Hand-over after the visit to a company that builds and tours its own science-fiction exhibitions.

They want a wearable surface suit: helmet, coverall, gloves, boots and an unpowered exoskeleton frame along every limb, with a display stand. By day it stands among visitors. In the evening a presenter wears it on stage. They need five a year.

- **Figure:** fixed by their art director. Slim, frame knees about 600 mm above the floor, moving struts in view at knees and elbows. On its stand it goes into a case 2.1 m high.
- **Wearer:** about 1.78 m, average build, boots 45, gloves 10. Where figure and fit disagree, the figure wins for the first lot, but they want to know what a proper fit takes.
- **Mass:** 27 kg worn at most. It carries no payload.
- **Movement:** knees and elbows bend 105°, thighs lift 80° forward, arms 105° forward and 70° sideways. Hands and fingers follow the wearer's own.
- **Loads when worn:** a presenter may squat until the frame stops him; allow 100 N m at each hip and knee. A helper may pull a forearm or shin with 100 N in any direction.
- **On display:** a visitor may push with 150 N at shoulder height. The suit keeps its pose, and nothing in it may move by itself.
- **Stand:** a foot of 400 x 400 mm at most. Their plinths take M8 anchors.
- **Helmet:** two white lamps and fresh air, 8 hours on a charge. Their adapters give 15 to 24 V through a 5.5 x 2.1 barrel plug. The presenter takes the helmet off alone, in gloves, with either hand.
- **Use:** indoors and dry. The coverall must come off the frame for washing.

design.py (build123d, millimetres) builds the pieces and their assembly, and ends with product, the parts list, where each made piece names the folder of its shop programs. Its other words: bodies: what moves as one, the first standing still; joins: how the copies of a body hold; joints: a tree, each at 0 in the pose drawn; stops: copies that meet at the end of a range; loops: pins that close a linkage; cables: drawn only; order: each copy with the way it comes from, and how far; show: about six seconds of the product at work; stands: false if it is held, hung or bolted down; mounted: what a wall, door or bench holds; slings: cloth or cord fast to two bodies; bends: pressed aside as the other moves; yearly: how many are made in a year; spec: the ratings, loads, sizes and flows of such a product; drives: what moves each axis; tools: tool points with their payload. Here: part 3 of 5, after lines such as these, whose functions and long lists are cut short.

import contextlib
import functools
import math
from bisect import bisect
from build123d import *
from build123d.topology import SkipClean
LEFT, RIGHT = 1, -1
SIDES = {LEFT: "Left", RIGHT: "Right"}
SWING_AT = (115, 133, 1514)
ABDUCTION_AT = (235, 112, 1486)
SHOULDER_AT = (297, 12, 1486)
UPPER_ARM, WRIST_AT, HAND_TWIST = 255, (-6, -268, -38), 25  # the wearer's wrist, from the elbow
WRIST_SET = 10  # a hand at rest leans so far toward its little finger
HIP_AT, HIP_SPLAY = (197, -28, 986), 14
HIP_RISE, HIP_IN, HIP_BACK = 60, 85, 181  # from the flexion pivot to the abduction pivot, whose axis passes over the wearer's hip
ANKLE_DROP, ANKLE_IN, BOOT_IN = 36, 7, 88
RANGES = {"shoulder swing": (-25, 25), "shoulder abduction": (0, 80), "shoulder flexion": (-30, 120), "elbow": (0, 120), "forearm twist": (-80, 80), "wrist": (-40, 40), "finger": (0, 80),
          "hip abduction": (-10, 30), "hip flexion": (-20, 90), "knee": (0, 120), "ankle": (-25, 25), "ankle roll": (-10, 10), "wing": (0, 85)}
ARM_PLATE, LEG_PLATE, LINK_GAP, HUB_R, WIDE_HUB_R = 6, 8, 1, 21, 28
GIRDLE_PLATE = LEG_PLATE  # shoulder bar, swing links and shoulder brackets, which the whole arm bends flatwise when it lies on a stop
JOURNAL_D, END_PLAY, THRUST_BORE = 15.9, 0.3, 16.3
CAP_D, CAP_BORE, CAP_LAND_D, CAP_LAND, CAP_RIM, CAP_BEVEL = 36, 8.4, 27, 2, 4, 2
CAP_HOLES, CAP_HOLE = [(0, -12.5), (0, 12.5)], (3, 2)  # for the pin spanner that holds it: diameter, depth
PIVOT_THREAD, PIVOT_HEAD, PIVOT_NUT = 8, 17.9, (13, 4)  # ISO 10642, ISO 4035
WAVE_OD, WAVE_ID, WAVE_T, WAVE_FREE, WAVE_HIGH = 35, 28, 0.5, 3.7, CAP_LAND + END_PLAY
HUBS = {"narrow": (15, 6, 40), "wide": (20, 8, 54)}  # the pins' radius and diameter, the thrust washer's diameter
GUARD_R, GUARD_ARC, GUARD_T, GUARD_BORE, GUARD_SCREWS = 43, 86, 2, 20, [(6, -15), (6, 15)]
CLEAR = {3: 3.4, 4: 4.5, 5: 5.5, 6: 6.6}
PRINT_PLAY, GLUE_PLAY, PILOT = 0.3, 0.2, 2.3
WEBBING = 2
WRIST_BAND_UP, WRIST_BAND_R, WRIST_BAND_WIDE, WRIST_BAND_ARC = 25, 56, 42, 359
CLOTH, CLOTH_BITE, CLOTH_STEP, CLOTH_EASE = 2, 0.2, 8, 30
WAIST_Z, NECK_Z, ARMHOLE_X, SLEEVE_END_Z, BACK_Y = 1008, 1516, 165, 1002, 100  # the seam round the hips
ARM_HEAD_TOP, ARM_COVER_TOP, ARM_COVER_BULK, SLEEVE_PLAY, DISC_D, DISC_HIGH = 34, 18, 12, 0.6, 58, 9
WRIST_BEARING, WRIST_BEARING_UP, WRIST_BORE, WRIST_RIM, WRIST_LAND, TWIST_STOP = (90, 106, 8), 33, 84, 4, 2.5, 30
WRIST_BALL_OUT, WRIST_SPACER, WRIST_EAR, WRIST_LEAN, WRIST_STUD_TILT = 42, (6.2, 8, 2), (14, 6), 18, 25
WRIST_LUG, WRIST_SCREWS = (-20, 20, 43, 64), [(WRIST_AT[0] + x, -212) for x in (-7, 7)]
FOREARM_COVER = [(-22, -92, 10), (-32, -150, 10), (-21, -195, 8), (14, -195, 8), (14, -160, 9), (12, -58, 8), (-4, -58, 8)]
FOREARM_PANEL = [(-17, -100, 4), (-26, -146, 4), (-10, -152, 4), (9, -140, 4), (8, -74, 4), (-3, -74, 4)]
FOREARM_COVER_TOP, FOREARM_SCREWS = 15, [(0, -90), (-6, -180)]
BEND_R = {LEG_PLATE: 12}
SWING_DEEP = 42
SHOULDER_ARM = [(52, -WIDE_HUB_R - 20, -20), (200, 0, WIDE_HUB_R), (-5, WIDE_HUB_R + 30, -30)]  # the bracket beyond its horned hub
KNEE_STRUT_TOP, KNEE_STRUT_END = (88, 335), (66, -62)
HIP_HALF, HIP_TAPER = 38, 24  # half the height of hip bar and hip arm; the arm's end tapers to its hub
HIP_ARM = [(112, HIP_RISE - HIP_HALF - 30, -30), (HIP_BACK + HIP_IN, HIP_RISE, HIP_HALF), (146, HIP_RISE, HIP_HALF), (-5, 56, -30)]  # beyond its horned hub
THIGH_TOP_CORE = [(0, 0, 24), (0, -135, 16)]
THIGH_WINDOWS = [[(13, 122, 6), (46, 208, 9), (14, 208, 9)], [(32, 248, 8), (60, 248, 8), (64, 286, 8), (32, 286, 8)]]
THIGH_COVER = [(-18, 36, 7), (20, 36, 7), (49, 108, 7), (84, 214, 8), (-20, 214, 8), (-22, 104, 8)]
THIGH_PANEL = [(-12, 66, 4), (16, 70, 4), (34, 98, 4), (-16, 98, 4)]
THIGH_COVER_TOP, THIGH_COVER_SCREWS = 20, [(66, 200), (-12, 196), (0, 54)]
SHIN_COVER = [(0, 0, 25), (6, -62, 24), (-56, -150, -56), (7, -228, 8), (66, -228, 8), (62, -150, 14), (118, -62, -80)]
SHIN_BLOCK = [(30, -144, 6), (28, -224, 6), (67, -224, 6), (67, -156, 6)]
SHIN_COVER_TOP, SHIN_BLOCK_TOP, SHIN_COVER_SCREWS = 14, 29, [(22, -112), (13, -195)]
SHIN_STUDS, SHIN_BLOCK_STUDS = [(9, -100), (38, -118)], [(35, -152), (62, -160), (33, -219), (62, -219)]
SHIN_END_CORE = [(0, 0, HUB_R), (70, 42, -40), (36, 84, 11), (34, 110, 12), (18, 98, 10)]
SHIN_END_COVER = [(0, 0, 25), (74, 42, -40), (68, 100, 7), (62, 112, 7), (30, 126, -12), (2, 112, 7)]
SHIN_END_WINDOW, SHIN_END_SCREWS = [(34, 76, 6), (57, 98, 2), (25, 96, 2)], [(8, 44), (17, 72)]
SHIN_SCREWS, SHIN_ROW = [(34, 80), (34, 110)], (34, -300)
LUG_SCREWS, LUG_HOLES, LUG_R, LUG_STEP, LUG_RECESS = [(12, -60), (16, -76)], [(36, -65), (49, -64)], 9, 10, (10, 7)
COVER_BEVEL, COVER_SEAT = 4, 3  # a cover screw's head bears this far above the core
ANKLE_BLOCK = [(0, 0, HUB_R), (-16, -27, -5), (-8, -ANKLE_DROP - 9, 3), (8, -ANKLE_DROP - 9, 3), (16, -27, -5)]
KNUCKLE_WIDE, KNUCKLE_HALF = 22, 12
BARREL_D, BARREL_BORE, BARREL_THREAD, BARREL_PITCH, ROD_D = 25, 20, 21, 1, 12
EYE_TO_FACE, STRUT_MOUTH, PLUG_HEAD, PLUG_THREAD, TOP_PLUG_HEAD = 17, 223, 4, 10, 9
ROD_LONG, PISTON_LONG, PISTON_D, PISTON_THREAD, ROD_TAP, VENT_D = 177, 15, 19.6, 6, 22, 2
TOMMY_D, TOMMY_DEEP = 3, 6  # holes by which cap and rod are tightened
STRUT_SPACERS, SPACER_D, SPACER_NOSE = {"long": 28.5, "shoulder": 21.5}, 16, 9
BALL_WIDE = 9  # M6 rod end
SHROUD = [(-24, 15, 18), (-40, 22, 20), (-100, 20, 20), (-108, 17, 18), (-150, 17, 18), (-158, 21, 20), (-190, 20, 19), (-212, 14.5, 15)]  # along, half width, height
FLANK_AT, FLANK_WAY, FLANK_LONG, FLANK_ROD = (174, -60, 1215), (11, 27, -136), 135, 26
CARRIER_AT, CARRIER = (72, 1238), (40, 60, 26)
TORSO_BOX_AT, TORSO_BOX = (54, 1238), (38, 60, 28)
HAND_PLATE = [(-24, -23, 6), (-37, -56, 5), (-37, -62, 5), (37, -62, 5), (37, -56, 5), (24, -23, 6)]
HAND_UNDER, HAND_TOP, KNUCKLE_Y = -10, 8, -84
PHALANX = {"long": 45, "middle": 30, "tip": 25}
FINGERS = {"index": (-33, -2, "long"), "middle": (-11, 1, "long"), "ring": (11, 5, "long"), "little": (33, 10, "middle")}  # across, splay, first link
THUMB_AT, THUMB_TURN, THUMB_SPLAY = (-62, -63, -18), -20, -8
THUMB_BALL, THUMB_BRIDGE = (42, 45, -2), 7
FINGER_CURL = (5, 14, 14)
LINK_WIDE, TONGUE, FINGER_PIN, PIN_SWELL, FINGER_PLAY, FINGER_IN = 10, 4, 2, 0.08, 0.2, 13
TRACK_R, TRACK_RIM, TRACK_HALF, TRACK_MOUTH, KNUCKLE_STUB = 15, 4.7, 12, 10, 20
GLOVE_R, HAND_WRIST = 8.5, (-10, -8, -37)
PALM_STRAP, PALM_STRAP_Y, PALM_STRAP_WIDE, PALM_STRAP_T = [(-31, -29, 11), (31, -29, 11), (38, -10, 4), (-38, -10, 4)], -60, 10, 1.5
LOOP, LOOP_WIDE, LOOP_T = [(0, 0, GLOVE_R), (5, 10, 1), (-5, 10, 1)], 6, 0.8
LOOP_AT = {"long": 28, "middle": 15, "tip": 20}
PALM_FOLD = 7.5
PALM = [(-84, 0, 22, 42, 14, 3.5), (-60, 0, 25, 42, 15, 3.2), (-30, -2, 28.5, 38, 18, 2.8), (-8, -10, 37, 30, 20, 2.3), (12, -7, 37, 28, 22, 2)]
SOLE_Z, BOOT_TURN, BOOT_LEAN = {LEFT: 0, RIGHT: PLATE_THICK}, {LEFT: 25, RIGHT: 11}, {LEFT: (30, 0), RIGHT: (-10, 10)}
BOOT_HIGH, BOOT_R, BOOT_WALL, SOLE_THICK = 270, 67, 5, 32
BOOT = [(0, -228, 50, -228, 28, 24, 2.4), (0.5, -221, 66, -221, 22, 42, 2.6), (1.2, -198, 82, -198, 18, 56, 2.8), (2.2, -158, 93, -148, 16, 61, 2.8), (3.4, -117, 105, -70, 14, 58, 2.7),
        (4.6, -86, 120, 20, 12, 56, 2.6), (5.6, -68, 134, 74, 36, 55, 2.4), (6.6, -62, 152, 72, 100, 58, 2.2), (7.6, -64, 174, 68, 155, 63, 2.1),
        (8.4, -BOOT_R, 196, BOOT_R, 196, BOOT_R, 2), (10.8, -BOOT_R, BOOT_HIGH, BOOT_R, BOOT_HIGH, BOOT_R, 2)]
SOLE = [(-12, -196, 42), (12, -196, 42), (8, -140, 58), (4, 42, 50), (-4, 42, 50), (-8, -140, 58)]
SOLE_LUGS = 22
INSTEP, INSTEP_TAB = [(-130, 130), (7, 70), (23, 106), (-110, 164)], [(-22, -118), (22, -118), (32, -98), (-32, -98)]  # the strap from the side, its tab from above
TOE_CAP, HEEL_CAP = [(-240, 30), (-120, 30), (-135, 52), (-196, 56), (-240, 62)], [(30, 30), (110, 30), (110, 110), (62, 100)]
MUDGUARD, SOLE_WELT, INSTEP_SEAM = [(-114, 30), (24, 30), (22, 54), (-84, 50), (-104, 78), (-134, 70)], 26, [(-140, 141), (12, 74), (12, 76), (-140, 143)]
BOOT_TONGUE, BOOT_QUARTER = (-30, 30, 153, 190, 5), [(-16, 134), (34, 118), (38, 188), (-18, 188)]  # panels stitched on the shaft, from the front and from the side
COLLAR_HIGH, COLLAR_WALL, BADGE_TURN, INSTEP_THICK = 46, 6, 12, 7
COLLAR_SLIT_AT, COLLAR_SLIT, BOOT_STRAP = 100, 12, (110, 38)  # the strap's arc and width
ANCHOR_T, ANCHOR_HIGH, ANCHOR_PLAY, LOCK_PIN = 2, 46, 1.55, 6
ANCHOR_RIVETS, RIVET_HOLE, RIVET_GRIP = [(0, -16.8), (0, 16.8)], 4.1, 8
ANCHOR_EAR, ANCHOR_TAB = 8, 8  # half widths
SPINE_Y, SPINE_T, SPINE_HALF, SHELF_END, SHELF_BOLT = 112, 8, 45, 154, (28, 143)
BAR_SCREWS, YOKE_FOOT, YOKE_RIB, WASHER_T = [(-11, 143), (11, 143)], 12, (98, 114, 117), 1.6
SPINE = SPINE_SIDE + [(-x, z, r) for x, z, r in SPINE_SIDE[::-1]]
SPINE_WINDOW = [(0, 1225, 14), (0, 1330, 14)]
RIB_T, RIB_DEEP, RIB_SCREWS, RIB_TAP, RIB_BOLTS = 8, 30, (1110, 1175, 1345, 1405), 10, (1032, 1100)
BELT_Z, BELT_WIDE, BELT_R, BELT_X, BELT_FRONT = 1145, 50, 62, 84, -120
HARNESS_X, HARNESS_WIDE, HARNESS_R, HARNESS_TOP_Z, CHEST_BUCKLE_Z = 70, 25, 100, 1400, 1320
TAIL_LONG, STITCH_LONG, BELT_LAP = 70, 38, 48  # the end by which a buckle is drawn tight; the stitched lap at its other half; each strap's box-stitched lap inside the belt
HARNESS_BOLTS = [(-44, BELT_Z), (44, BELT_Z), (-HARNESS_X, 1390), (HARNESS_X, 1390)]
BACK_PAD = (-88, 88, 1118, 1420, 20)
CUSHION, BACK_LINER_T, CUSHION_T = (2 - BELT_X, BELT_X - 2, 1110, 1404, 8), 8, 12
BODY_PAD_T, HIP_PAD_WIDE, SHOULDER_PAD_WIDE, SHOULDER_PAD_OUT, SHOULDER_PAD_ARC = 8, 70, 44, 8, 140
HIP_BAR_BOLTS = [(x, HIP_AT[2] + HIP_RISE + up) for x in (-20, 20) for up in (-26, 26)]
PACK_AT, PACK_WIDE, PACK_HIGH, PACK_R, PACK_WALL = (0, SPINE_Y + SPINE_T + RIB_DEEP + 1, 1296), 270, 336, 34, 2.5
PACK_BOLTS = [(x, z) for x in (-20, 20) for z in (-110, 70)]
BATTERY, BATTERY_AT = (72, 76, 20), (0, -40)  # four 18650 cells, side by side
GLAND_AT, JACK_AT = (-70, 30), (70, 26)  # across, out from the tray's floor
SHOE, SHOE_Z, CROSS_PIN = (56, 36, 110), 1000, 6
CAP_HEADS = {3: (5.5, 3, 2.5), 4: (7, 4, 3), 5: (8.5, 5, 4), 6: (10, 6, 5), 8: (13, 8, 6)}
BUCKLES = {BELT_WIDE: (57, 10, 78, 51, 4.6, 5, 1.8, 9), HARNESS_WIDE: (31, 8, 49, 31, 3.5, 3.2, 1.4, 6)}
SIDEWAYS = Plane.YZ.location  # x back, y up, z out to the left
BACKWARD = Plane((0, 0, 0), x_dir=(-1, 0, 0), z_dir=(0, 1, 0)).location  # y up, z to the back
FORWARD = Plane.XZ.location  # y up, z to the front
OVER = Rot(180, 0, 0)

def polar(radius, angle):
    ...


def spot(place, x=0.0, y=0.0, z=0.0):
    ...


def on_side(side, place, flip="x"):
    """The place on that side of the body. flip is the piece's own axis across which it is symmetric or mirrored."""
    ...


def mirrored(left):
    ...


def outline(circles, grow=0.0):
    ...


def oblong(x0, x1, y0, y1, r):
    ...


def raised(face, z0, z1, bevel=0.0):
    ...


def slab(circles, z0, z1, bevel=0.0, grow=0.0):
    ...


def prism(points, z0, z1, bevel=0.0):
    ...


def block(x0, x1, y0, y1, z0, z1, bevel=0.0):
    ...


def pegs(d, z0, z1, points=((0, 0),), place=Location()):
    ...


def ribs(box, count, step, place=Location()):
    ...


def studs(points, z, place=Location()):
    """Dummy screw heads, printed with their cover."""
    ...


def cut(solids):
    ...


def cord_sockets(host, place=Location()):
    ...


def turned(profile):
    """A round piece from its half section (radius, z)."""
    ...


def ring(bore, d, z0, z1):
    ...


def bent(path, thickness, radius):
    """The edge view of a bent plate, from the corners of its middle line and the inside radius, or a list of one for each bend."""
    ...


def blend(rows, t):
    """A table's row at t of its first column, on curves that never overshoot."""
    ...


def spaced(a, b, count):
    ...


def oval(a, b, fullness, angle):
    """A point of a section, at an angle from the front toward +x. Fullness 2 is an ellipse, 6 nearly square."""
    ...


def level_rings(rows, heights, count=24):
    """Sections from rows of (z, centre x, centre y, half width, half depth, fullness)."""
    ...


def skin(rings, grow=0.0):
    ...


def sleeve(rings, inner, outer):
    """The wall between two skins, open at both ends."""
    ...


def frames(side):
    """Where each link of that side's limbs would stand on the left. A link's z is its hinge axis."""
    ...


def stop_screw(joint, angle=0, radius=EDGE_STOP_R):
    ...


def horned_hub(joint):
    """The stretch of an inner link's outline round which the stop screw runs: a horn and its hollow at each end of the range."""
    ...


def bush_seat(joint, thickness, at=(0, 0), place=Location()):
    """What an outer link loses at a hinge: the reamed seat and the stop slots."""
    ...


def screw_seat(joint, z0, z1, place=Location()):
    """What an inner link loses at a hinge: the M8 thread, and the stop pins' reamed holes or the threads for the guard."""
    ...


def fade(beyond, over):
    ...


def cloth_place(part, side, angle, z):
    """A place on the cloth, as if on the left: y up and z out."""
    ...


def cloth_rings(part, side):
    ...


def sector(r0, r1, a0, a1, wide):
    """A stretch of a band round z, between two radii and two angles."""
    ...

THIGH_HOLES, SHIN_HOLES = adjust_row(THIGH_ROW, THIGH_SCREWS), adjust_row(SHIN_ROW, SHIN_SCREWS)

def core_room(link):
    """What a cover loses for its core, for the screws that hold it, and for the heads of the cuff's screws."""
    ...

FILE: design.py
def make_shoulder_disc():
    r, high, spigot = DISC_D / 2, DISC_HIGH, CAP_D / 2 + 3.9
    return turned([(0, 3), (spigot - 3, 3), (spigot - 3, -2.8), (spigot, -2.8), (spigot, 0), (r - 2, 0), (r - 2, high - 4), (r - 5, high - 1), (r - 8, high - 1), (r - 9, high - 3),
                   (r - 12, high - 3), (r - 13, high), (r - 17, high), (r - 18, high - 2), (7, high - 2), (6, high), (0, high)])


@functools.cache
def make_left_forearm_cover():
    top = FOREARM_COVER_TOP
    with BuildPart() as cover:
        add(slab(FOREARM_COVER, -3, top, COVER_BEVEL))
        add(slab(FOREARM_PANEL, top - 1, top + 4, 2.5))
        cut(ribs((-14, -11, -138, -104, top + 2, top + 4), 3, (7, 0, 0)) + ribs((4, 16, -178, -175, top - 2, top), 3, (0, -7, 0)))
        add([block(-3, 9, -66, -57, top - 1, top + 3, 1), *studs([(-26, -166), (-19, -190)], top)])  # the catch below the elbow
        cut(slab([(-4, -108, 11), (-6, -136, 11)], 0, top - 1))  # hollow
        cord_sockets("forearm")
        cut(core_room("forearm"))
    return cover.part


def make_right_forearm_cover():
    return mirrored(make_left_forearm_cover())


@functools.cache
def make_left_thigh_cover():
    top = THIGH_COVER_TOP
    with BuildPart() as cover:
        add(slab(THIGH_COVER, 0, top, COVER_BEVEL))
        add(slab(THIGH_PANEL, top - 1, top + 2, 1.5))
        cut(slab(THIGH_WINDOWS[0], 0, top, grow=1))
        cut([block(-40, 70, 106, 108, top - 5, top), slab([(36, 124, 2), (58, 182, 2)], top - 2, top), slab([(-12, 134, 2), (-12, 166, 2)], top - 2, top)])
        cut(ribs((-8, 10, 78, 81, top, top + 2), 2, (2, 8, 0)))
        cut(slab(SHIN_COVER, LEG_PLATE, top + 2, grow=1.5).moved(Rot(0, 0, RANGES["knee"][1])))  # room for the folded shin
        cut(slab(THIGH_PANEL, 0, top - 3, grow=-1))  # hollow
        cut(pegs(CAP_HEADS[8][0] + 3, 0, top, [stop_screw("knee", RANGES["knee"][1])]))
        cut(pegs(2 * THIGH_TOP_CORE[1][2] + 2, 0, top, THIGH_HOLES[:1]))  # room for the thigh top at the shortest setting
        cut(core_room("thigh"))
    return cover.part


def make_right_thigh_cover():
    return mirrored(make_left_thigh_cover())


def lug_outlines():
    foot = [(*p, LUG_R) for p in LUG_SCREWS]
    return foot, foot + [(*KNEE_STRUT_END, LUG_R)]


@functools.cache
def make_left_shin_cover():
    top = SHIN_COVER_TOP
    with BuildPart() as cover:
        add(slab(SHIN_COVER, 0, top, COVER_BEVEL))
        add(slab(SHIN_BLOCK, 1, SHIN_BLOCK_TOP, 3))
        cut(slab(SHIN_BLOCK, SHIN_BLOCK_TOP - 1.5, SHIN_BLOCK_TOP, grow=-5.5))
        add(studs(SHIN_STUDS, top) + studs(SHIN_BLOCK_STUDS, SHIN_BLOCK_TOP - 1.5) + ribs((72, 75, -176, -172, 8, 24, 0.8), 4, (0, -13, 0)))
        cut(block(26, 68, -224, -160, LEG_PLATE, SHIN_BLOCK_TOP - 5))  # hollow
        shortest = Pos(0, SHIN_HOLES[-1][1] - SHIN_SCREWS[1][1], LEG_PLATE)
        cut([slab(shape, 0, high, grow=0.8).moved(shortest) for shape, high in ((SHIN_END_COVER, top + 1), (SHIN_END_CORE, LEG_PLATE + 1))])  # room for the shin end at the shortest setting
        cut(ribs((-30, -22.5, -12, -10, 2, top - 4), 5, (0, 5, 0)) + ribs((-6, 12, -30, -27, top - 1.5, top), 3, (1, -7, 0)))
        cut(slab(lug_outlines()[1], 0, top, grow=PRINT_PLAY) & block(-10, LUG_SCREWS[1][0] + LUG_R + 1, -100, 0, 0, top))
        cut(core_room("shin") + pegs(LEG_PLATE + 2, 0, LEG_PLATE + 1.5, [stop_screw("knee")]))
    return cover.part


def make_right_shin_cover():
    return mirrored(make_left_shin_cover())


@functools.cache
def make_left_shin_end_cover():
    top = SHIN_COVER_TOP
    with BuildPart() as cover:
        add(slab(SHIN_END_COVER, PRINT_PLAY, top, COVER_BEVEL))
        add(slab(SHIN_END_WINDOW, top - 1, top + 1.5, 1, grow=3))
        cut(slab(SHIN_END_WINDOW, top - 3, top + 2))
        cut(core_room("shin end") + pegs(10, 0, top + 2, SHIN_SCREWS))
    return cover.part


def make_right_shin_end_cover():
    return mirrored(make_left_shin_end_cover())


LUG_HIGH = STRUT_SPACERS["long"] - LEG_PLATE - LINK_GAP

@functools.cache
def make_left_knee_lug():
    """z = 0 is the face on which the rod end's ball bears; the arm clears the thigh cover when the knee folds."""
    with BuildPart() as lug:
        add(slab(lug_outlines()[1], -LUG_HIGH, 0))
        cut(block(LUG_SCREWS[1][0] + LUG_R, 100, -100, 0, -LUG_HIGH, -LUG_STEP))
        cut(pegs(6, -LUG_HIGH, 0, [KNEE_STRUT_END]) + pegs(CLEAR[5], -LUG_HIGH, 0, LUG_SCREWS + LUG_HOLES) + pegs(LUG_RECESS[0], -LUG_RECESS[1], 0, LUG_SCREWS))
    return lug.part


def make_right_knee_lug():
    return mirrored(make_left_knee_lug())


def bracket_path():
    """The middle line of the shoulder bracket from above, from where its bend begins."""
    x, y = -GIRDLE_PLATE / 2, ABDUCTION_AT[1] - SHOULDER_AT[1] - GIRDLE_PLATE / 2
    return [(x, y - GIRDLE_PLATE - BEND_R[GIRDLE_PLATE]), (x, y), (ABDUCTION_AT[0] - SHOULDER_AT[0], y)]


BRACKET_ENDS = {"shoulder flexion": SIDEWAYS, "shoulder abduction": Pos(Vector(ABDUCTION_AT) - Vector(SHOULDER_AT)) * BACKWARD}


@functools.cache
def make_left_shoulder_bracket():
    with BuildPart() as bracket:
        add(slab(horned_hub("shoulder flexion") + SHOULDER_ARM, -GIRDLE_PLATE, 0).moved(SIDEWAYS))
        split(bisect_by=Plane.XZ.offset(-bracket_path()[0][1]))
        add(raised(bent(bracket_path(), GIRDLE_PLATE, BEND_R[GIRDLE_PLATE]), -WIDE_HUB_R, WIDE_HUB_R))
        add(pegs(2 * WIDE_HUB_R, -GIRDLE_PLATE, 0, place=BRACKET_ENDS["shoulder abduction"]))
        for joint, place in BRACKET_ENDS.items():
            cut(screw_seat(joint, -GIRDLE_PLATE, 0, place))
    return bracket.part


def make_right_shoulder_bracket():
    return mirrored(make_left_shoulder_bracket())


SWING_REACH = ABDUCTION_AT[0] - SWING_AT[0]
SWING_OUTLINE = [(0, 0, WIDE_HUB_R), (SWING_REACH + WIDE_HUB_R - 6, -4, 8), (SWING_REACH + WIDE_HUB_R, WIDE_HUB_R - 2, 2)]
SWING_FOOT = (SWING_REACH - WIDE_HUB_R - 2, SWING_REACH + WIDE_HUB_R + 2, WIDE_HUB_R - LEG_PLATE, WIDE_HUB_R)
SWING_PLACE = Pos(ABDUCTION_AT) * BACKWARD * Pos(0, 0, LINK_GAP)


@functools.cache
def make_left_swing_link():
    with BuildPart() as link:
        add(slab(SWING_OUTLINE, 0, GIRDLE_PLATE))
        add(slab(oblong(*SWING_FOOT, 2), 0, SWING_DEEP))
        cut(bush_seat("shoulder abduction", GIRDLE_PLATE))
        cut(screw_seat("shoulder swing", -LEG_PLATE, 0, SWING_PLACE.inverse() * Pos(SWING_AT)))
    return link.part


def make_right_swing_link():
    return mirrored(make_left_swing_link())


HIP_FOOT = frames(LEFT)["hip"].inverse() * frames(LEFT)["hip foot"]
HIP_BEND_FROM = HIP_BACK - LEG_PLATE - BEND_R[LEG_PLATE]


def hip_arm_path():
    """The middle line of the hip arm as (back, in), from where its bend begins."""
    return [(HIP_BEND_FROM - 1, LEG_PLATE / 2), (HIP_BACK - LEG_PLATE / 2, LEG_PLATE / 2), (HIP_BACK - LEG_PLATE / 2, HIP_IN - LINK_GAP - HIP_TAPER)]


@functools.cache
def make_left_hip_arm():
    with BuildPart() as arm:
        add(slab(horned_hub("hip flexion") + HIP_ARM, -LEG_PLATE, 0))
        split(bisect_by=Plane.YZ.offset(hip_arm_path()[0][0]), keep=Keep.BOTTOM)
        add(raised(bent(hip_arm_path(), LEG_PLATE, BEND_R[LEG_PLATE]), HIP_RISE - HIP_HALF, HIP_RISE + HIP_HALF).moved(Rot(-90, 0, 0)))
        add(slab([(0, 0, WIDE_HUB_R), (-HIP_TAPER, 0, HIP_HALF)], -LEG_PLATE, 0).moved(HIP_FOOT))
        cut(screw_seat("hip flexion", -LEG_PLATE, 0) + screw_seat("hip abduction", -LEG_PLATE, 0, HIP_FOOT))
    return arm.part


def make_right_hip_arm():
    return mirrored(make_left_hip_arm())


def make_ankle_block():
    with BuildPart() as ankle:
        add(slab(ANKLE_BLOCK, -2 * ANKLE_IN, 0))
        cut(block(-30, 30, KNUCKLE_HALF - ANKLE_DROP, 30, -2 * ANKLE_IN, -LEG_PLATE))
        cut(screw_seat("ankle", -LEG_PLATE, 0))
        cut(pegs(LOCK_PIN + 0.1, -20, 20, place=Pos(0, -ANKLE_DROP, -ANKLE_IN) * Rot(0, 90, 0)))
    return ankle.part


def cap_top(plate):
    return plate + 2 * LINK_GAP + WAVE_HIGH + CAP_RIM


def cap_profile(plate):
    """From the journal's foot: journal, land, rim and countersink."""
    top, r = cap_top(plate), CAP_D / 2
    rim, land = top - CAP_RIM, top - CAP_RIM - CAP_LAND
    return [(CAP_BORE / 2, 0), (JOURNAL_D / 2 - 0.3, 0), (JOURNAL_D / 2, 0.3), (JOURNAL_D / 2, land), (CAP_LAND_D / 2, land), (CAP_LAND_D / 2, rim), (r, rim),
            (r, top - CAP_BEVEL), (r - CAP_BEVEL, top), (PIVOT_HEAD / 2, top), (CAP_BORE / 2, top - (PIVOT_HEAD - CAP_BORE) / 2)]


def pivot_cap(plate):
    with BuildPart() as cap:
        add(turned(cap_profile(plate)))
        cut(pegs(CAP_HOLE[0], cap_top(plate) - CAP_HOLE[1], cap_top(plate), CAP_HOLES))
    return cap.part


def make_arm_pivot_cap():
    return pivot_cap(ARM_PLATE)


def make_leg_pivot_cap():
    return pivot_cap(LEG_PLATE)


def thrust_washer(kind):
    radius, pin, outside = HUBS[kind]
    with BuildPart() as washer:
        add(ring(THRUST_BORE, outside, 0, LINK_GAP))
        with PolarLocations(radius, 2):
            Hole(pin / 2 + 0.2)
    return washer.part


def make_thrust_washer():
    return thrust_washer("narrow")


def make_wide_thrust_washer():
    return thrust_washer("wide")


def make_plain_thrust_washer():
    """For hip and knee, whose stops lie outside the hub."""
    return ring(THRUST_BORE, HUBS["narrow"][2], 0, LINK_GAP)


def make_shoulder_thrust_washer():
    return ring(THRUST_BORE, HUBS["wide"][2], 0, LINK_GAP)


def make_cap_washer():
    return ring(THRUST_BORE, CAP_D, 0, LINK_GAP)


def make_stop_guard():
    with BuildPart() as guard:
        with BuildSketch() as shape:
            with BuildLine():
                rim = CenterArc((0, 0), GUARD_R, -GUARD_ARC, 2 * GUARD_ARC)
                Polyline(rim @ 1, (-0.75 * GUARD_BORE, GUARD_BORE / 2), (-0.75 * GUARD_BORE, -GUARD_BORE / 2), rim @ 0)
            make_face()
            fillet(shape.vertices(), 3)
        extrude(amount=GUARD_T)
        Hole(GUARD_BORE / 2)
        with Locations(*GUARD_SCREWS):
            Hole(CLEAR[4] / 2)
    return guard.part


BARREL_LONG = STRUT_MOUTH - EYE_TO_FACE - TOP_PLUG_HEAD - PLUG_HEAD
VENTS = [PLUG_THREAD + 5, BARREL_LONG - PLUG_THREAD - 5]


def make_strut_barrel():
    with BuildPart() as barrel:
        add(ring(BARREL_BORE, BARREL_D, 0, BARREL_LONG))
        cut(pegs(BARREL_THREAD, 0, PLUG_THREAD + 2) + pegs(BARREL_THREAD, BARREL_LONG - PLUG_THREAD - 2, BARREL_LONG))
        cut(pegs(VENT_D, 0, BARREL_D, [(0, z) for z in VENTS], SIDEWAYS))
    return barrel.part


def plug_profile(head, bore):
    """A threaded end of the barrel: z = 0 is its shoulder, with a relief above it."""
    r, root = BARREL_THREAD / 2, BARREL_THREAD / 2 - 0.8
    return [(bore / 2, -head), (BARREL_D / 2, -head), (BARREL_D / 2, 0), (root, 0), (root, 2), (r, 2), (r, PLUG_THREAD - 0.8), (root, PLUG_THREAD), (bore / 2, PLUG_THREAD)]


CAP_TOMMY, ROD_TOMMY = SIDEWAYS * Pos(0, -TOP_PLUG_HEAD / 2, BARREL_D / 2), SIDEWAYS * Pos(0, ROD_TAP + 10, ROD_D / 2)


def make_strut_cap():
    with BuildPart() as cap:
        add(turned(plug_profile(TOP_PLUG_HEAD, 6)))
        cut(pegs(TOMMY_D, -TOMMY_DEEP, 0, place=CAP_TOMMY))
    return cap.part


def make_strut_guide():
    return turned(plug_profile(PLUG_HEAD, ROD_D + 0.1))


def rod_profile():
    r, stud, top = ROD_D / 2, PISTON_THREAD / 2, ROD_LONG + PISTON_LONG
    return [(0, 0), (r, 0), (r, ROD_LONG), (stud - 1, ROD_LONG), (stud - 1, ROD_LONG + 2), (stud, ROD_LONG + 2), (stud, top - 1), (stud - 1, top), (0, top)]


def make_strut_rod():
    with BuildPart() as rod:
        add(turned(rod_profile()))
        cut(pegs(6, 0, ROD_TAP) + pegs(5, 0, ROD_TAP + 3) + pegs(TOMMY_D, -ROD_D, 0, place=ROD_TOMMY))
    return rod.part


def piston_profile():
    r = PISTON_D / 2
    return [(PISTON_THREAD / 2, 0), (r, 0), (r, PISTON_LONG - 1), (r - 1, PISTON_LONG), (PISTON_THREAD / 2, PISTON_LONG)]


def make_strut_piston():
    return turned(piston_profile())


def spacer_profile(kind):
    long = STRUT_SPACERS[kind]
    return [(3.1, 0), (SPACER_D / 2, 0), (SPACER_D / 2, long - 3.5), (SPACER_NOSE / 2, long - 1.5), (SPACER_NOSE / 2, long), (3.1, long)]


def make_long_spacer():
    return turned(spacer_profile("long"))


def make_shoulder_spacer():
    return turned(spacer_profile("shoulder"))


WRIST_ROUND = Pos(0, WRIST_BEARING_UP) * Rot(-90, 0, 0)  # the bearing's lower face; z runs up the forearm
WRIST_BOLT = Rot(0, 0, WRIST_SET) * Pos(WRIST_BALL_OUT, 0) * SIDEWAYS
WRIST_EYE = Pos(HAND_WRIST) * Pos(WRIST_BALL_OUT, 0) * Rot(WRIST_STUD_TILT, 0, 0) * OVER * Rot(0, 0, 90)
WRIST_EAR_OUT = BALL_WIDE / 2 + WRIST_SPACER[2]


def make_wrist_housing():
    """Under its lug the rim reaches in over the ring, as the stop of the twist."""
    (_, outside, wide), link, screws = WRIST_BEARING, ARM_PLATE - WRIST_AT[2], [(x - WRIST_AT[0], y - WRIST_AT[1]) for x, y in WRIST_SCREWS]
    seat, land, top = (outside + GLUE_PLAY) / 2, outside / 2 - WRIST_LAND, wide + WRIST_RIM
    with BuildPart() as housing:
        add(turned([(seat + 0.5, 0), (WRIST_BAND_R, 0), (WRIST_BAND_R, top), (land, top), (land, wide), (seat, wide), (seat, 0.5)]).moved(WRIST_ROUND))
        add(sector(WRIST_BORE / 2, seat, -90 - TWIST_STOP, TWIST_STOP - 90, WRIST_RIM - 0.5).moved(WRIST_ROUND * Pos(0, 0, wide + (WRIST_RIM + 0.5) / 2)))
        add(slab(oblong(*WRIST_LUG, 2), link, FOREARM_COVER_TOP - WRIST_AT[2]) & pegs(2 * WRIST_BAND_R - 1, 0, 40, place=WRIST_ROUND)[0])
        cut(pegs(CLEAR[4], link, WRIST_BAND_R, screws) + pegs(8.5, link + COVER_SEAT, WRIST_BAND_R, screws))
    return housing.part


@functools.cache
def make_left_wrist_ring():
    (bore, _, wide), (ear, thick), free = WRIST_BEARING, WRIST_EAR, 180 - TWIST_STOP - RANGES["forearm twist"][1]
    inside, seat, land = WRIST_BORE / 2, (bore - GLUE_PLAY) / 2, bore / 2 + WRIST_LAND
    near, far = (tuple(spot(WRIST_BOLT, z=WRIST_EAR_OUT + out))[:2] for out in (0, thick))
    with BuildPart() as carrier:
        add(turned([(inside + 1, -WRIST_RIM), (land, -WRIST_RIM), (land, 0), (seat, 0), (seat, wide), (inside, wide), (inside, 1 - WRIST_RIM)]).moved(WRIST_ROUND))
        add(sector(inside, seat - 0.4, 90 - free, 90 + free, WRIST_RIM).moved(WRIST_ROUND * Pos(0, 0, wide + WRIST_RIM / 2)))
        up = WRIST_BEARING_UP - 1
        add(prism([near, far, (far[0], up), (inside + 2, up), (inside + 2, up - 6), tuple(spot(WRIST_BOLT, 13, 0, WRIST_EAR_OUT))[:2]], -ear / 2, ear / 2))
        add(pegs(ear, WRIST_EAR_OUT, WRIST_EAR_OUT + thick, place=WRIST_BOLT))
        cut(pegs(7, WRIST_EAR_OUT, WRIST_EAR_OUT + 2 * thick, place=WRIST_BOLT))  # M6 insert
    return carrier.part


def make_right_wrist_ring():
    return mirrored(make_left_wrist_ring())


def bearing_race(d, play):
    """One ring, from its seat's diameter."""
    middle, wide = sum(WRIST_BEARING[:2]) / 4 + play, WRIST_BEARING[2]
    return turned([(d / 2, 0), (middle, 0), (middle, wide / 4), (middle + 2, wide / 2), (middle, 0.75 * wide), (middle, wide), (d / 2, wide)])


def make_wrist_bearing_outer_ring():
    return bearing_race(WRIST_BEARING[1], 0.04)


def make_wrist_bearing_inner_ring():
    return bearing_race(WRIST_BEARING[0], -0.04)


def make_strut_shroud():
    """The faceted fairing of the elbow strut: z along the strut, y outward."""
    facets = lambda z, half, high: Wire.make_polygon([(s * x, y, z) for s in (1, -1) for x, y in [(half - 3, -9), (half, -3), (half, high - 8), (half - 7, high)][::s]])
    with BuildPart() as shroud:
        add(Solid.make_loft([facets(*row) for row in SHROUD], ruled=True))
        cord_sockets("shroud")
        cut(pegs(BARREL_D + GLUE_PLAY, SHROUD[-1][0], 0))
        for vent in VENTS:  # grooves let the barrel breathe
            cut(pegs(BARREL_D + 3, -3, 3, place=Pos(0, 0, vent + PLUG_HEAD - STRUT_MOUTH)))
        cut(ribs((-6, 6, 16.5, 20, -118, -114), 4, (0, 0, -8)) + [block(-5, 5, 18, 22, -92, -48)])
    return shroud.part


FLANK_PLACE = Plane(FLANK_AT, z_dir=FLANK_WAY).location


def flank_profile():
    r = BARREL_D / 2
    return [(0, 0), (r, 0), (r, FLANK_LONG - 16), (r - 2, FLANK_LONG - 14), (r - 2, FLANK_LONG - 2), (r - 4, FLANK_LONG), (5, FLANK_LONG), (5, FLANK_LONG + FLANK_ROD - 1),
            (4, FLANK_LONG + FLANK_ROD), (0, FLANK_LONG + FLANK_ROD)]


def make_flank_cylinder():
    return turned(flank_profile())


def chest_room(place, high):
    z = place.position.Z
    return skin([r for r in cloth_rings("chest", LEFT) if abs(r[0].Z - z) < high], -CLOTH_BITE).moved(place.inverse())


@functools.cache
def make_left_flank_carrier():
    wide, high, deep = CARRIER
    place = cloth_place("chest", LEFT, *CARRIER_AT)
    socket = place.inverse() * FLANK_PLACE
    with BuildPart() as carrier:
        add(slab(oblong(-wide / 2, wide / 2 - 6, -high / 2, high / 2, 4), -8, deep, 2))
        add(pegs(BARREL_D + 6, -3, 16, place=socket))
        cut(pegs(BARREL_D + GLUE_PLAY, 0, 40, place=socket))
        cut(ribs((-16, 8, 4, 8, deep - 3, deep), 3, (0, 7, 0)) + [block(-16, 8, -22, -4, deep - 2, deep)])
        cut(block(-wide / 2 + 3, wide / 2 - 9, 3 - high / 2, high / 2 - 3, -8, deep - 5) - pegs(BARREL_D + 6, -3, 16, place=socket)[0])  # hollow
        cord_sockets("carrier")
        cut(chest_room(place, high))
    return carrier.part


def make_right_flank_carrier():
    return mirrored(make_left_flank_carrier())


def make_torso_box():
    wide, high, deep = TORSO_BOX
    with BuildPart() as box:
        add(slab(oblong(-wide / 2, wide / 2, -high / 2, high / 2, 6), -8, deep, 4))
        cut(slab(oblong(-wide / 2, wide / 2, -high / 2, high / 2, 6), -8, deep - 5, grow=-4))
        cut(block(5, 6.5, -high / 2, high / 2, deep - 1, deep))
        cut(chest_room(cloth_place("chest", LEFT, *TORSO_BOX_AT), high))
    return box.part


ALONG_FINGER = Plane((0, 0, -FINGER_IN), x_dir=(0, -1, 0), z_dir=(-1, 0, 0)).location  # from the wearer's joint: x down the finger, y out of its back, z along the pins
LINK_UNDER, LINK_TOP = GLOVE_R + 0.05, TRACK_R + TRACK_RIM
PIN_ANGLE = 90 + RANGES["finger"][1] / 2
FINGER_ROOTS = {"thumb": (Pos(THUMB_AT) * Rot(0, 0, THUMB_SPLAY) * Rot(0, THUMB_TURN, 0) * ALONG_FINGER, "middle"),
                **{name: (Pos(x, KNUCKLE_Y, 0) * Rot(0, 0, splay) * ALONG_FINGER, first) for name, (x, splay, first) in FINGERS.items()}}


def knuckle(x, z0, z1, play=0.0):
    """The arch over the joint at x. With play it is the room for one, whose square mouth leaves no feather edge."""
    arch = pegs(2 * (LINK_TOP + play), z0, z1, [(x, 0)])[0] & block(x - TRACK_HALF - play, x + TRACK_HALF + play, LINK_UNDER - play, 2 * LINK_TOP, z0, z1)
    return arch + block(x - TRACK_MOUTH, x + TRACK_MOUTH, TRACK_R, LINK_TOP + 1, z0, z1) if play else arch


def finger_bar(length, root=None, fork=True):
    """A finger link: a tongue with the pin at its root, and a slotted fork at its end. The slot's ends are the stops. root: the kind of link; the hand plate's stubs have none."""
    half, gap, floor, eye = LINK_WIDE / 2, TONGUE / 2 + FINGER_PLAY, sum(LOOP[1][1:]), LOOP_WIDE / 2 + PRINT_PLAY
    reach = PIN_ANGLE - 90 - math.degrees(FINGER_PLAY / 2 / TRACK_R)
    with BuildPart() as bar:
        add(prism([(0, LINK_UNDER), (length, LINK_UNDER), (length, FINGER_IN), (length - 8 * (not fork), LINK_TOP - 1), (0, LINK_TOP - 1)], -half, half))
        if root:
            cut([knuckle(0, -half, -TONGUE / 2, FINGER_PLAY), knuckle(0, TONGUE / 2, half, FINGER_PLAY)])
            add(knuckle(0, -TONGUE / 2, TONGUE / 2))
            cut(pegs(FINGER_PIN, -half, half, [polar(TRACK_R, PIN_ANGLE)]))
            cut(block(LOOP_AT[root] - eye, LOOP_AT[root] + eye, floor, floor + 2 * LOOP_T, -LINK_WIDE, LINK_WIDE))  # the loop is threaded through
        if fork:
            add(knuckle(length, -half, half))
            cut(knuckle(length, -gap, gap, FINGER_PLAY))
            with BuildSketch(Plane((length, 0, 0))):
                SlotArc(Edge.make_three_point_arc(*(polar(TRACK_R, 90 + a) for a in (-reach, 0, reach))), FINGER_PIN + FINGER_PLAY)
            extrude(amount=half, both=True, mode=Mode.SUBTRACT)
    return bar.part


def make_long_finger_link():
    return finger_bar(PHALANX["long"], "long")


def make_middle_finger_link():
    return finger_bar(PHALANX["middle"], "middle")


def make_fingertip_link():
    return finger_bar(PHALANX["tip"], "tip", fork=False)


def hoop(shape, wide, thick):
    with BuildPart() as band:
        with BuildSketch():
            add(outline(shape, thick))
            add(outline(shape), mode=Mode.SUBTRACT)
        extrude(amount=wide / 2, both=True)
    return band.part


def make_finger_band():
    return hoop(LOOP, LOOP_WIDE, LOOP_T)


def make_palm_strap():
    return hoop(PALM_STRAP, PALM_STRAP_WIDE, PALM_STRAP_T)


def finger_places(first):
    """The three links of a finger, from its root."""
    places = [Rot(0, 0, -FINGER_CURL[0])]
    for length, curl in zip((PHALANX[first], PHALANX["middle"]), FINGER_CURL[1:]):
        places.append(places[-1] * Pos(length, 0, 0) * Rot(0, 0, -curl))
    return places


def glove_tube(length):
    """The length of a glove's finger that lies under one link."""
    return ring(2 * GLOVE_R - CLOTH, 2 * GLOVE_R, 1, length - 1)


def make_long_glove_finger():
    return glove_tube(PHALANX["long"])


def make_middle_glove_finger():
    return glove_tube(PHALANX["middle"])


def make_glove_fingertip():
    with BuildPart() as tip:
        add(pegs(2 * GLOVE_R, 1, PHALANX["tip"] + 2))
        fillet(tip.edges().sort_by(Axis.Z)[-1], GLOVE_R - 2)
        offset(amount=-CLOTH / 2, openings=tip.faces().sort_by(Axis.Z)[0])
    return tip.part


@functools.cache
def make_left_glove():
    rings = level_rings(PALM, spaced(PALM[0][0], PALM[-1][0], 10))
    root = FINGER_ROOTS["thumb"][0] * Pos(0.3, 0) * Rot(0, 90, 0)
    ball = lambda grow: Solid.make_loft([Wire.make_circle(r + grow).moved(place) for r, place in ((GLOVE_R, root), (GLOVE_R + 3, Pos(THUMB_BALL) * root))])
    with SkipClean(), BuildPart() as glove:
        add([skin(rings).moved(Rot(-90, 0, 0)), ball(0)])
        cut([skin(rings[1:], -CLOTH).moved(Rot(-90, 0, 0)), ball(-CLOTH)])
        cut(block(-50, 50, KNUCKLE_Y - PALM_FOLD, KNUCKLE_Y + PALM_FOLD, -45, -FINGER_IN - GLOVE_R, 3))  # the crease that the fingers fold into
    return glove.part


def make_right_glove():
    return mirrored(make_left_glove())


@functools.cache
def make_left_hand_plate():
    stub = KNUCKLE_STUB
    with BuildPart() as plate:
        add(slab(HAND_PLATE, HAND_UNDER, HAND_TOP, 3))
        add(block(-41, 41, -68, -50, 0, HAND_TOP + 4, 2.5))  # knuckle bar
        add(prism([(-15, -19), (-17, -40), (-12, -44), (12, -44), (17, -40), (15, -19)], 0, HAND_TOP + 4, 1.5))
        cut([block(-42, 42, -59.5, -58.5, HAND_TOP + 3, HAND_TOP + 4), block(-12, 12, -49, -45.5, HAND_TOP - 3, HAND_TOP)])
        cut(ribs((-21.5, -20.5, -48, -16, HAND_TOP - 1, HAND_TOP), 2, (42, 0, 0)) + ribs((-36, -21.5, -34, -33, HAND_TOP - 1, HAND_TOP), 2, (57.5, 0, 0)))  # panel seams
        x, y, z = THUMB_AT
        add(prism([(-22, -8), (-22, 2), (-46, 0), (x - 4, z + 7), (x + 3, z + 2), (-44, -8)], -y - stub, -y - stub + THUMB_BRIDGE).moved(FORWARD))  # bridge to the thumb, clear of the wrist band
        for place, _ in FINGER_ROOTS.values():
            cut(knuckle(0, -LINK_WIDE / 2 + 1, LINK_WIDE / 2 - 1, 2 * FINGER_PLAY).moved(place))
            add(finger_bar(stub).moved(place * Pos(-stub, 0, 0)))
        cord_sockets("hand")
        add(pegs(13, -EYE_TO_FACE - 27, -EYE_TO_FACE, place=WRIST_EYE))
        cut(pegs(7, -EYE_TO_FACE - 21, -EYE_TO_FACE, place=WRIST_EYE))  # M6 insert for the rod end
        floor = sum(PALM_STRAP[2][1:])
        cut(block(-45, 45, PALM_STRAP_Y - PALM_STRAP_WIDE / 2 - 0.5, PALM_STRAP_Y + PALM_STRAP_WIDE / 2 + 0.5, floor, floor + 2 * PALM_STRAP_T))  # the palm strap is threaded through
        cut(hoop(PALM_STRAP, PALM_STRAP_WIDE + 1, 2 * PALM_STRAP_T).moved(Pos(0, PALM_STRAP_Y) * FORWARD))
    return plate.part


def make_right_hand_plate():
    return mirrored(make_left_hand_plate())


@functools.cache
def boot_rings(side):
    """Sections that fan round from the toe to the top. The shaft leans with the leg."""
    rings, lean = [], Vector(*BOOT_LEAN[side])
    for station in spaced(0, BOOT[-1][0], 36):
        y0, z0, y1, z1, half, fullness = blend(BOOT, station)
        middle, back = Vector(0, y0 + y1, z0 + z1) / 2, Vector(0, y1 - y0, z1 - z0) / 2
        points = [middle + Vector(p.X, 0, 0) + back * p.Y for p in (oval(half, 1, fullness, 15 * k) for k in range(24))]
        rings.append([p + lean * fade(p.Z - 75, BOOT[-2][2] - 75) for p in points])
    return rings


def side_cut(points):
    return prism(points, -150, 150).moved(SIDEWAYS)


def boot(side):
    rings, foot = boot_rings(side), Pos(*BOOT_LEAN[side])
    edge = outline(SOLE).outer_wire()
    with SkipClean(), BuildPart() as shoe:
        add(skin(rings))
        over = skin(rings, 2.5)
        for panel_ in (*map(side_cut, (TOE_CAP, MUDGUARD, HEEL_CAP)), slab(oblong(-22, 22, -212, -172, 8), 66, 120), slab(oblong(-34, 34, -165, -132, 8), 66, 120)):
            add(over & panel_.moved(foot))
        for panel_ in (slab(oblong(*BOOT_TONGUE), 0, 150).moved(FORWARD), side_cut(BOOT_QUARTER)):
            add(over & panel_)
        welt = slab(SOLE, SOLE_WELT, SOLE_WELT + 1.5, grow=1) - slab(SOLE, 0, SOLE_THICK, grow=-1)
        add((slab(SOLE, 0, SOLE_THICK + 2, 3) - welt).moved(foot))
        lugs = [foot * Plane(edge @ t, x_dir=edge % t, z_dir=(0, 0, 1)).location for t in spaced(0, 1, SOLE_LUGS)[1:]]
        cut([block(-5, 5, -14, 14, 0, 7).moved(p) for p in lugs] + [block(-5, 5, -3, 3, 0, 22).moved(p) for p in lugs])
        cut(block(-80, 80, -52, -14, 0, 10).moved(foot))  # the arch
        add(Solid.make_torus(BOOT_R - 1, 3, Plane.XY.offset(BOOT_HIGH - 2)))  # the rolled top edge
        cut(skin(rings[2:], -BOOT_WALL))
    return shoe.part


def make_left_boot():
    return boot(LEFT)


def make_right_boot():
    return mirrored(boot(RIGHT))


def instep_strap(side):
    with BuildPart() as band:
        add(sleeve(boot_rings(side), -CLOTH_BITE, INSTEP_THICK))
        add((side_cut(INSTEP) + prism(INSTEP_TAB, 90, 150).moved(Pos(Vector(BOOT_LEAN[side]) * -0.4))).moved(Pos(*BOOT_LEAN[side])), mode=Mode.INTERSECT)
        cut(side_cut(INSTEP_SEAM).moved(Pos(*BOOT_LEAN[side])) - skin(boot_rings(side), INSTEP_THICK - 1))
    return band.part


def make_left_instep_strap():
    return instep_strap(LEFT)


def make_right_instep_strap():
    return mirrored(instep_strap(RIGHT))


# The anchor's web lies where the knuckle's corners meet it at the ends of the ankle's roll.
ANCHOR_WEB = polar(ANKLE_IN, RANGES["ankle roll"][1])[0] + polar(KNUCKLE_HALF, RANGES["ankle roll"][1])[1]
ANCHOR_HALF = KNUCKLE_WIDE / 2 + ANCHOR_PLAY + ANCHOR_T


@functools.cache
def make_left_boot_collar():
    r, half, pad = BOOT_R + COLLAR_WALL, COLLAR_HIGH / 2, BOOT_IN - ANCHOR_WEB - ANCHOR_T
    badge = Rot(0, 0, BADGE_TURN) * Pos(0, -r, 0) * FORWARD
    with BuildPart() as collar:
        Cylinder(r, COLLAR_HIGH)
        chamfer(collar.edges().filter_by(GeomType.CIRCLE), 2)
        for z in (-10, 0, 10):
            cut(ring(2 * r - 3, 2 * r + 2, z - 1, z + 1))
        add(prism([(-17, -half), (17, -half), (26, half), (-26, half)], -8, 2, 1.5).moved(badge))
        add(turned([(0, 0), (15, 0), (15, 4), (13, 6), (11, 6), (10, 4), (0, 4)]).moved(badge))
        add(block(BOOT_R - 5, pad, -ANCHOR_HALF, ANCHOR_HALF, -half, half))
        Cylinder(BOOT_R + 0.1, COLLAR_HIGH, mode=Mode.SUBTRACT)
        cut(block(0, 2 * r, -COLLAR_SLIT / 2, COLLAR_SLIT / 2, -half, half).moved(Rot(0, 0, COLLAR_SLIT_AT)))
        cut(pegs(RIVET_HOLE, 0, BOOT_IN, ANCHOR_RIVETS, SIDEWAYS) + pegs(7.6, 0, pad + ANCHOR_T - RIVET_GRIP, ANCHOR_RIVETS, SIDEWAYS))
    return collar.part


def make_right_boot_collar():
    return mirrored(make_left_boot_collar())


def make_boot_strap():
    r, (arc, wide) = BOOT_R + COLLAR_WALL, BOOT_STRAP
    with BuildPart() as band:
        add(sector(r, r + WEBBING, -arc / 2, arc / 2, wide))
    return band.part


def anchor_path():
    x, web = ANCHOR_HALF - ANCHOR_T / 2, -ANCHOR_WEB - ANCHOR_T / 2
    return [(-x, ANKLE_IN), (-x, web), (x, web), (x, ANKLE_IN)]


def make_boot_anchor():
    with BuildPart() as anchor:
        add(raised(bent(anchor_path(), ANCHOR_T, ANCHOR_T), -ANCHOR_EAR, ANCHOR_EAR).moved(FORWARD))
        add(slab(oblong(-ANCHOR_TAB, ANCHOR_TAB, -ANCHOR_HIGH / 2 - 3, ANCHOR_HIGH / 2 + 3, 4), -ANCHOR_WEB - ANCHOR_T, -ANCHOR_WEB))
        cut(pegs(RIVET_HOLE, -20, 0, ANCHOR_RIVETS) + pegs(LOCK_PIN + 0.1, -20, 20, place=Rot(0, 90, 0)))
    return anchor.part


SHELF_Z = SWING_AT[2] + LINK_GAP
POST_Y = SPINE_Y + SPINE_T + LEG_PLATE + SHOE[1] / 2
SPINE_BEND_FROM = SHELF_Z - SPINE_T - BEND_R[SPINE_T]


def spine_path():
    return [(SPINE_Y + SPINE_T / 2, SPINE_BEND_FROM - 1), (SPINE_Y + SPINE_T / 2, SHELF_Z - SPINE_T / 2), (SHELF_END, SHELF_Z - SPINE_T / 2)]


def pack_bolts():
    return [(x, PACK_AT[2] + z) for x, z in PACK_BOLTS]


def shelf_bolts():
    return [(s * SHELF_BOLT[0], SHELF_BOLT[1]) for s in SIDES]


def rib_screws():
    return [(s * (SHOE[0] + RIB_T) / 2, z) for s in SIDES for z in RIB_SCREWS]


def rib_outline():
    """(y, z): it lies on the spine plate, steps over the hip bar, and ends beside the shoe."""
    foot, step, back, r = SPINE_Y + SPINE_T, HIP_AT[2] + HIP_RISE + HIP_HALF, POST_Y + SHOE[1] / 2, 6
    low, top = RIB_BOLTS[0] - r, RIB_SCREWS[-1] + r
    return [(POST_Y - r, low, r), (POST_Y + r, low, r), (back - r, RIB_BOLTS[1], r), (foot + RIB_DEEP + 20, 1126, -20), (foot + RIB_DEEP - r, 1200, r), (foot + 10, top, r), (foot + 2, top + 4, 2),
            (foot + 2, step + 12, 2), (foot + 1, step, -LEG_PLATE)]


def make_spine_rib():
    with BuildPart() as rib:
        add(slab(rib_outline(), 0, RIB_T))
        with Locations(*((POST_Y, z) for z in RIB_BOLTS)):
            Hole(CLEAR[6] / 2)
        edge = [(z, RIB_T / 2) for z in RIB_SCREWS]
        cut([peg for d, deep in ((4, RIB_TAP), (3.3, RIB_TAP + 2)) for peg in pegs(d, SPINE_Y, SPINE_Y + SPINE_T + deep, edge, SIDEWAYS)])
    return rib.part

def make_spine_plate():
    with BuildPart() as spine:
        add(slab(SPINE, SPINE_Y, SPINE_Y + SPINE_T).moved(BACKWARD))
        split(bisect_by=Plane.XY.offset(spine_path()[0][1]), keep=Keep.BOTTOM)
        add(raised(bent(spine_path(), SPINE_T, BEND_R[SPINE_T]), -SPINE_HALF, SPINE_HALF).moved(SIDEWAYS))
        cut(slab(SPINE_WINDOW, 0, SHELF_END).moved(BACKWARD))
        for d, points in ((CLEAR[6], HIP_BAR_BOLTS), (CLEAR[4], rib_screws()), (6, HARNESS_BOLTS), (4, pack_bolts())):
            cut(pegs(d, 0, SHELF_END, points, BACKWARD))
        cut(pegs(6, SHELF_Z - SPINE_T, SHELF_Z, shelf_bolts()) + pegs(5, SHELF_Z - SPINE_T, SHELF_Z, BAR_SCREWS))
    return spine.part


SHOULDER_BAR = [(s * SWING_AT[0], SWING_AT[1], WIDE_HUB_R) for s in (-1, 1)]


def make_shoulder_bar():
    with BuildPart() as bar:
        add(slab(SHOULDER_BAR, 0, GIRDLE_PLATE))
        for side in SIDES:
            cut(bush_seat("shoulder swing", GIRDLE_PLATE, place=on_side(side, Pos(*SWING_AT[:2]), "y")))
        with Locations(*shelf_bolts()):
            Hole(CLEAR[6] / 2)
        with Locations(*BAR_SCREWS):
            Hole(CLEAR[5] / 2)
    return bar.part


HIP_BAR_Z = HIP_AT[2] + HIP_RISE
HIP_BAR_END = Pos(0, 0, -HIP_BAR_Z) * frames(LEFT)["hip bar"] * Pos(0, 0, LINK_GAP)


def hip_bar_path():
    end, y = spot(HIP_BAR_END, z=LEG_PLATE / 2), SPINE_Y + SPINE_T + LEG_PLATE / 2
    corner = end.X - (end.Y - y) / math.tan(math.radians(HIP_SPLAY))
    return [(-end.X, end.Y), (-corner, y), (corner, y), (end.X, end.Y)]


def make_hip_bar():
    with BuildPart() as bar:
        add(raised(bent(hip_bar_path(), LEG_PLATE, BEND_R[LEG_PLATE]), -HIP_HALF, HIP_HALF))
        end = [Solid.make_cylinder(HIP_HALF, LEG_PLATE, Plane(HIP_BAR_END * Rot(0, 0, 90)), 180)]
        seat = bush_seat("hip abduction", LEG_PLATE, place=HIP_BAR_END)
        add(end + [s.mirror(Plane.YZ) for s in end])
        cut(seat + [s.mirror(Plane.YZ) for s in seat])
        cut(pegs(CLEAR[6], 0, SHELF_END, [(x, z - HIP_BAR_Z) for x, z in HIP_BAR_BOLTS], BACKWARD))
    return bar.part


def make_back_pad():
    with BuildPart() as pad:
        add(slab(oblong(*BACK_PAD), 0, SPINE_Y - BACK_Y))
        with Locations(*HARNESS_BOLTS):
            Hole(6)  # round the spacers
        with Locations(*(at for at in rib_screws() if at[1] > BACK_PAD[2])):
            Hole(4.5)
    return pad.part


BELT_BACK = BACK_Y - CLOTH - WEBBING / 2
HARNESS_FRONT = BELT_BACK - 2 * HARNESS_R
LINER_Y, HIP_PAD_Z = BELT_BACK - WEBBING / 2 - BACK_LINER_T, BELT_Z + (BELT_WIDE - HIP_PAD_WIDE) / 2
BUCKLE_LIFT = 1.5 * WEBBING + 0.1  # from a strap's middle line to the underside of its buckle; the tail lies between
BELT_BUCKLE = Pos(BUCKLES[BELT_WIDE][3] - BUCKLES[BELT_WIDE][2] / 2, BELT_FRONT - WEBBING / 2 - BUCKLE_LIFT, BELT_Z) * FORWARD
CHEST_BUCKLE = Pos(0, HARNESS_FRONT - BUCKLE_LIFT, CHEST_BUCKLE_Z) * FORWARD * Rot(0, 0, -90)
FOLDS = [WEBBING] * 4
BELT_BENDS, HARNESS_BENDS, ADJUSTER_BENDS = FOLDS + [BELT_R] * 4 + FOLDS, [10 * WEBBING] * 2 + [HARNESS_R - WEBBING] * 2 + FOLDS, [10 * WEBBING] * 2 + FOLDS
BELT_TOP, STRAP_JOG = BELT_Z + BELT_WIDE / 2, (4, 16)
SHOULDER_PAD_R = HARNESS_R - WEBBING - BODY_PAD_T


def reeved(strap_wide, buckle):
    """A strap's middle line in its buckle: from the tail over the plug's adjusting bar, and round the socket's bar to the end of the stitched lap."""
    _, high, long, shell, slot, bar, _, _ = BUCKLES[strap_wide]
    back, over = -WEBBING / 2, high + WEBBING / 4
    outer, fixed, end = long - shell - bar - WEBBING / 2, bar + slot - shell - WEBBING / 2, -shell - 1.5 * WEBBING
    inner = outer - 2 * slot - bar + WEBBING
    return ([spot(buckle, x, 0, z) for x, z in points] for points in ([(outer + TAIL_LONG, back), (outer, back), (outer, over), (inner, over), (inner, -BUCKLE_LIFT)],
                                                                      [(fixed, -BUCKLE_LIFT), (fixed, over), (end, over), (end, back), (end - STITCH_LONG, back)]))


def belt_path():
    x, front = BELT_X + BELT_R + WEBBING / 2, BELT_FRONT - WEBBING / 2
    plug, socket = ([(p.X, p.Y) for p in points] for points in reeved(BELT_WIDE, BELT_BUCKLE))
    return [*plug, (x, front), (x, BELT_BACK), (-x, BELT_BACK), (-x, front), *socket]


def make_hip_belt():
    with BuildPart() as belt:
        add(raised(bent(belt_path(), WEBBING, BELT_BENDS), -BELT_WIDE / 2, BELT_WIDE / 2))
        cut(pegs(CLEAR[6], 0, BACK_Y, [(x, 0) for x, _ in HARNESS_BOLTS[:2]], BACKWARD))
    return belt.part


def harness_path():
    """(y, z) from its lap on the belt at the back, over the shoulder, to the chest buckle."""
    _, socket = reeved(HARNESS_WIDE, CHEST_BUCKLE)
    top = HARNESS_TOP_Z + HARNESS_R
    lap = [(BELT_BACK - WEBBING, BELT_TOP + up) for up in (-BELT_LAP, STRAP_JOG[0])]
    return [*lap, (BELT_BACK, BELT_TOP + STRAP_JOG[1]), (BELT_BACK, top), (HARNESS_FRONT, top), *((p.Y, p.Z) for p in socket)]


def make_harness_strap():
    with BuildPart() as harness:
        add(raised(bent(harness_path(), WEBBING, HARNESS_BENDS), -HARNESS_WIDE / 2, HARNESS_WIDE / 2))
        cut(pegs(CLEAR[6], 0, BACK_Y, [(HARNESS_BOLTS[2][1], 0)], SIDEWAYS))
    return harness.part


def adjuster_path():
    """(y, z) from its lap on the belt in front, through the chest buckle, to the tail."""
    plug, _ = reeved(HARNESS_WIDE, CHEST_BUCKLE)
    lap = [(BELT_FRONT + WEBBING / 2, BELT_TOP + up) for up in (-BELT_LAP, STRAP_JOG[0])]
    return [*lap, (HARNESS_FRONT, plug[0].Z - 4 * WEBBING), *((p.Y, p.Z) for p in plug[::-1])]


def make_adjusting_strap():
    with BuildPart() as adjuster:
        add(raised(bent(adjuster_path(), WEBBING, ADJUSTER_BENDS), -HARNESS_WIDE / 2, HARNESS_WIDE / 2))
    return adjuster.part


def make_back_liner():
    with BuildPart() as liner:
        add(slab(oblong(*CUSHION), 0, BACK_LINER_T))
        with Locations(*HARNESS_BOLTS):
            Hole(7)
        cut(ribs((-HARNESS_X - HARNESS_WIDE / 2 - 1, HARNESS_WIDE / 2 + 1 - HARNESS_X, CUSHION[2], BELT_TOP + STRAP_JOG[1] + 2, 0, BACK_LINER_T), 2, (2 * HARNESS_X, 0, 0)))  # round the straps' laps
    return liner.part


def make_back_cushion():
    with BuildPart() as cushion:
        add(slab(oblong(*CUSHION), 0, CUSHION_T))
        with Locations(*HARNESS_BOLTS):
            Hole(7)
    return cushion.part


def hip_pad_path():
    x, front, back = BELT_X + BELT_R - BODY_PAD_T / 2, BELT_FRONT + BODY_PAD_T / 2, BELT_BACK - (WEBBING + BODY_PAD_T) / 2
    return [(BELT_X - 1, front), (x, front), (x, back), (BELT_X - 1, back)]


def make_hip_pad():
    with BuildPart() as pad:
        add(raised(bent(hip_pad_path(), BODY_PAD_T, BELT_R - BODY_PAD_T), -HIP_PAD_WIDE / 2, HIP_PAD_WIDE / 2))
    return pad.part


def make_shoulder_pad():
    with BuildPart() as pad:
        add(sector(SHOULDER_PAD_R, SHOULDER_PAD_R + BODY_PAD_T, 0, SHOULDER_PAD_ARC, SHOULDER_PAD_WIDE))
    return pad.part


PACK_OUTLINE = oblong(-PACK_WIDE / 2, PACK_WIDE / 2, -PACK_HIGH / 2, PACK_HIGH / 2, PACK_R)
JACK_PLACE = Pos(JACK_AT[0], -PACK_HIGH / 2, JACK_AT[1]) * Rot(90, 0, 0)
GLAND_PLACE = Pos(GLAND_AT[0], PACK_HIGH / 2, GLAND_AT[1]) * Rot(-90, 0, 0)
PACK_STAND = PACK_AT[1] - SPINE_Y - SPINE_T
CLAMP_SCREWS = [(BATTERY_AT[0] + s * (BATTERY[0] / 2 + 7), BATTERY_AT[1]) for s in (-1, 1)]
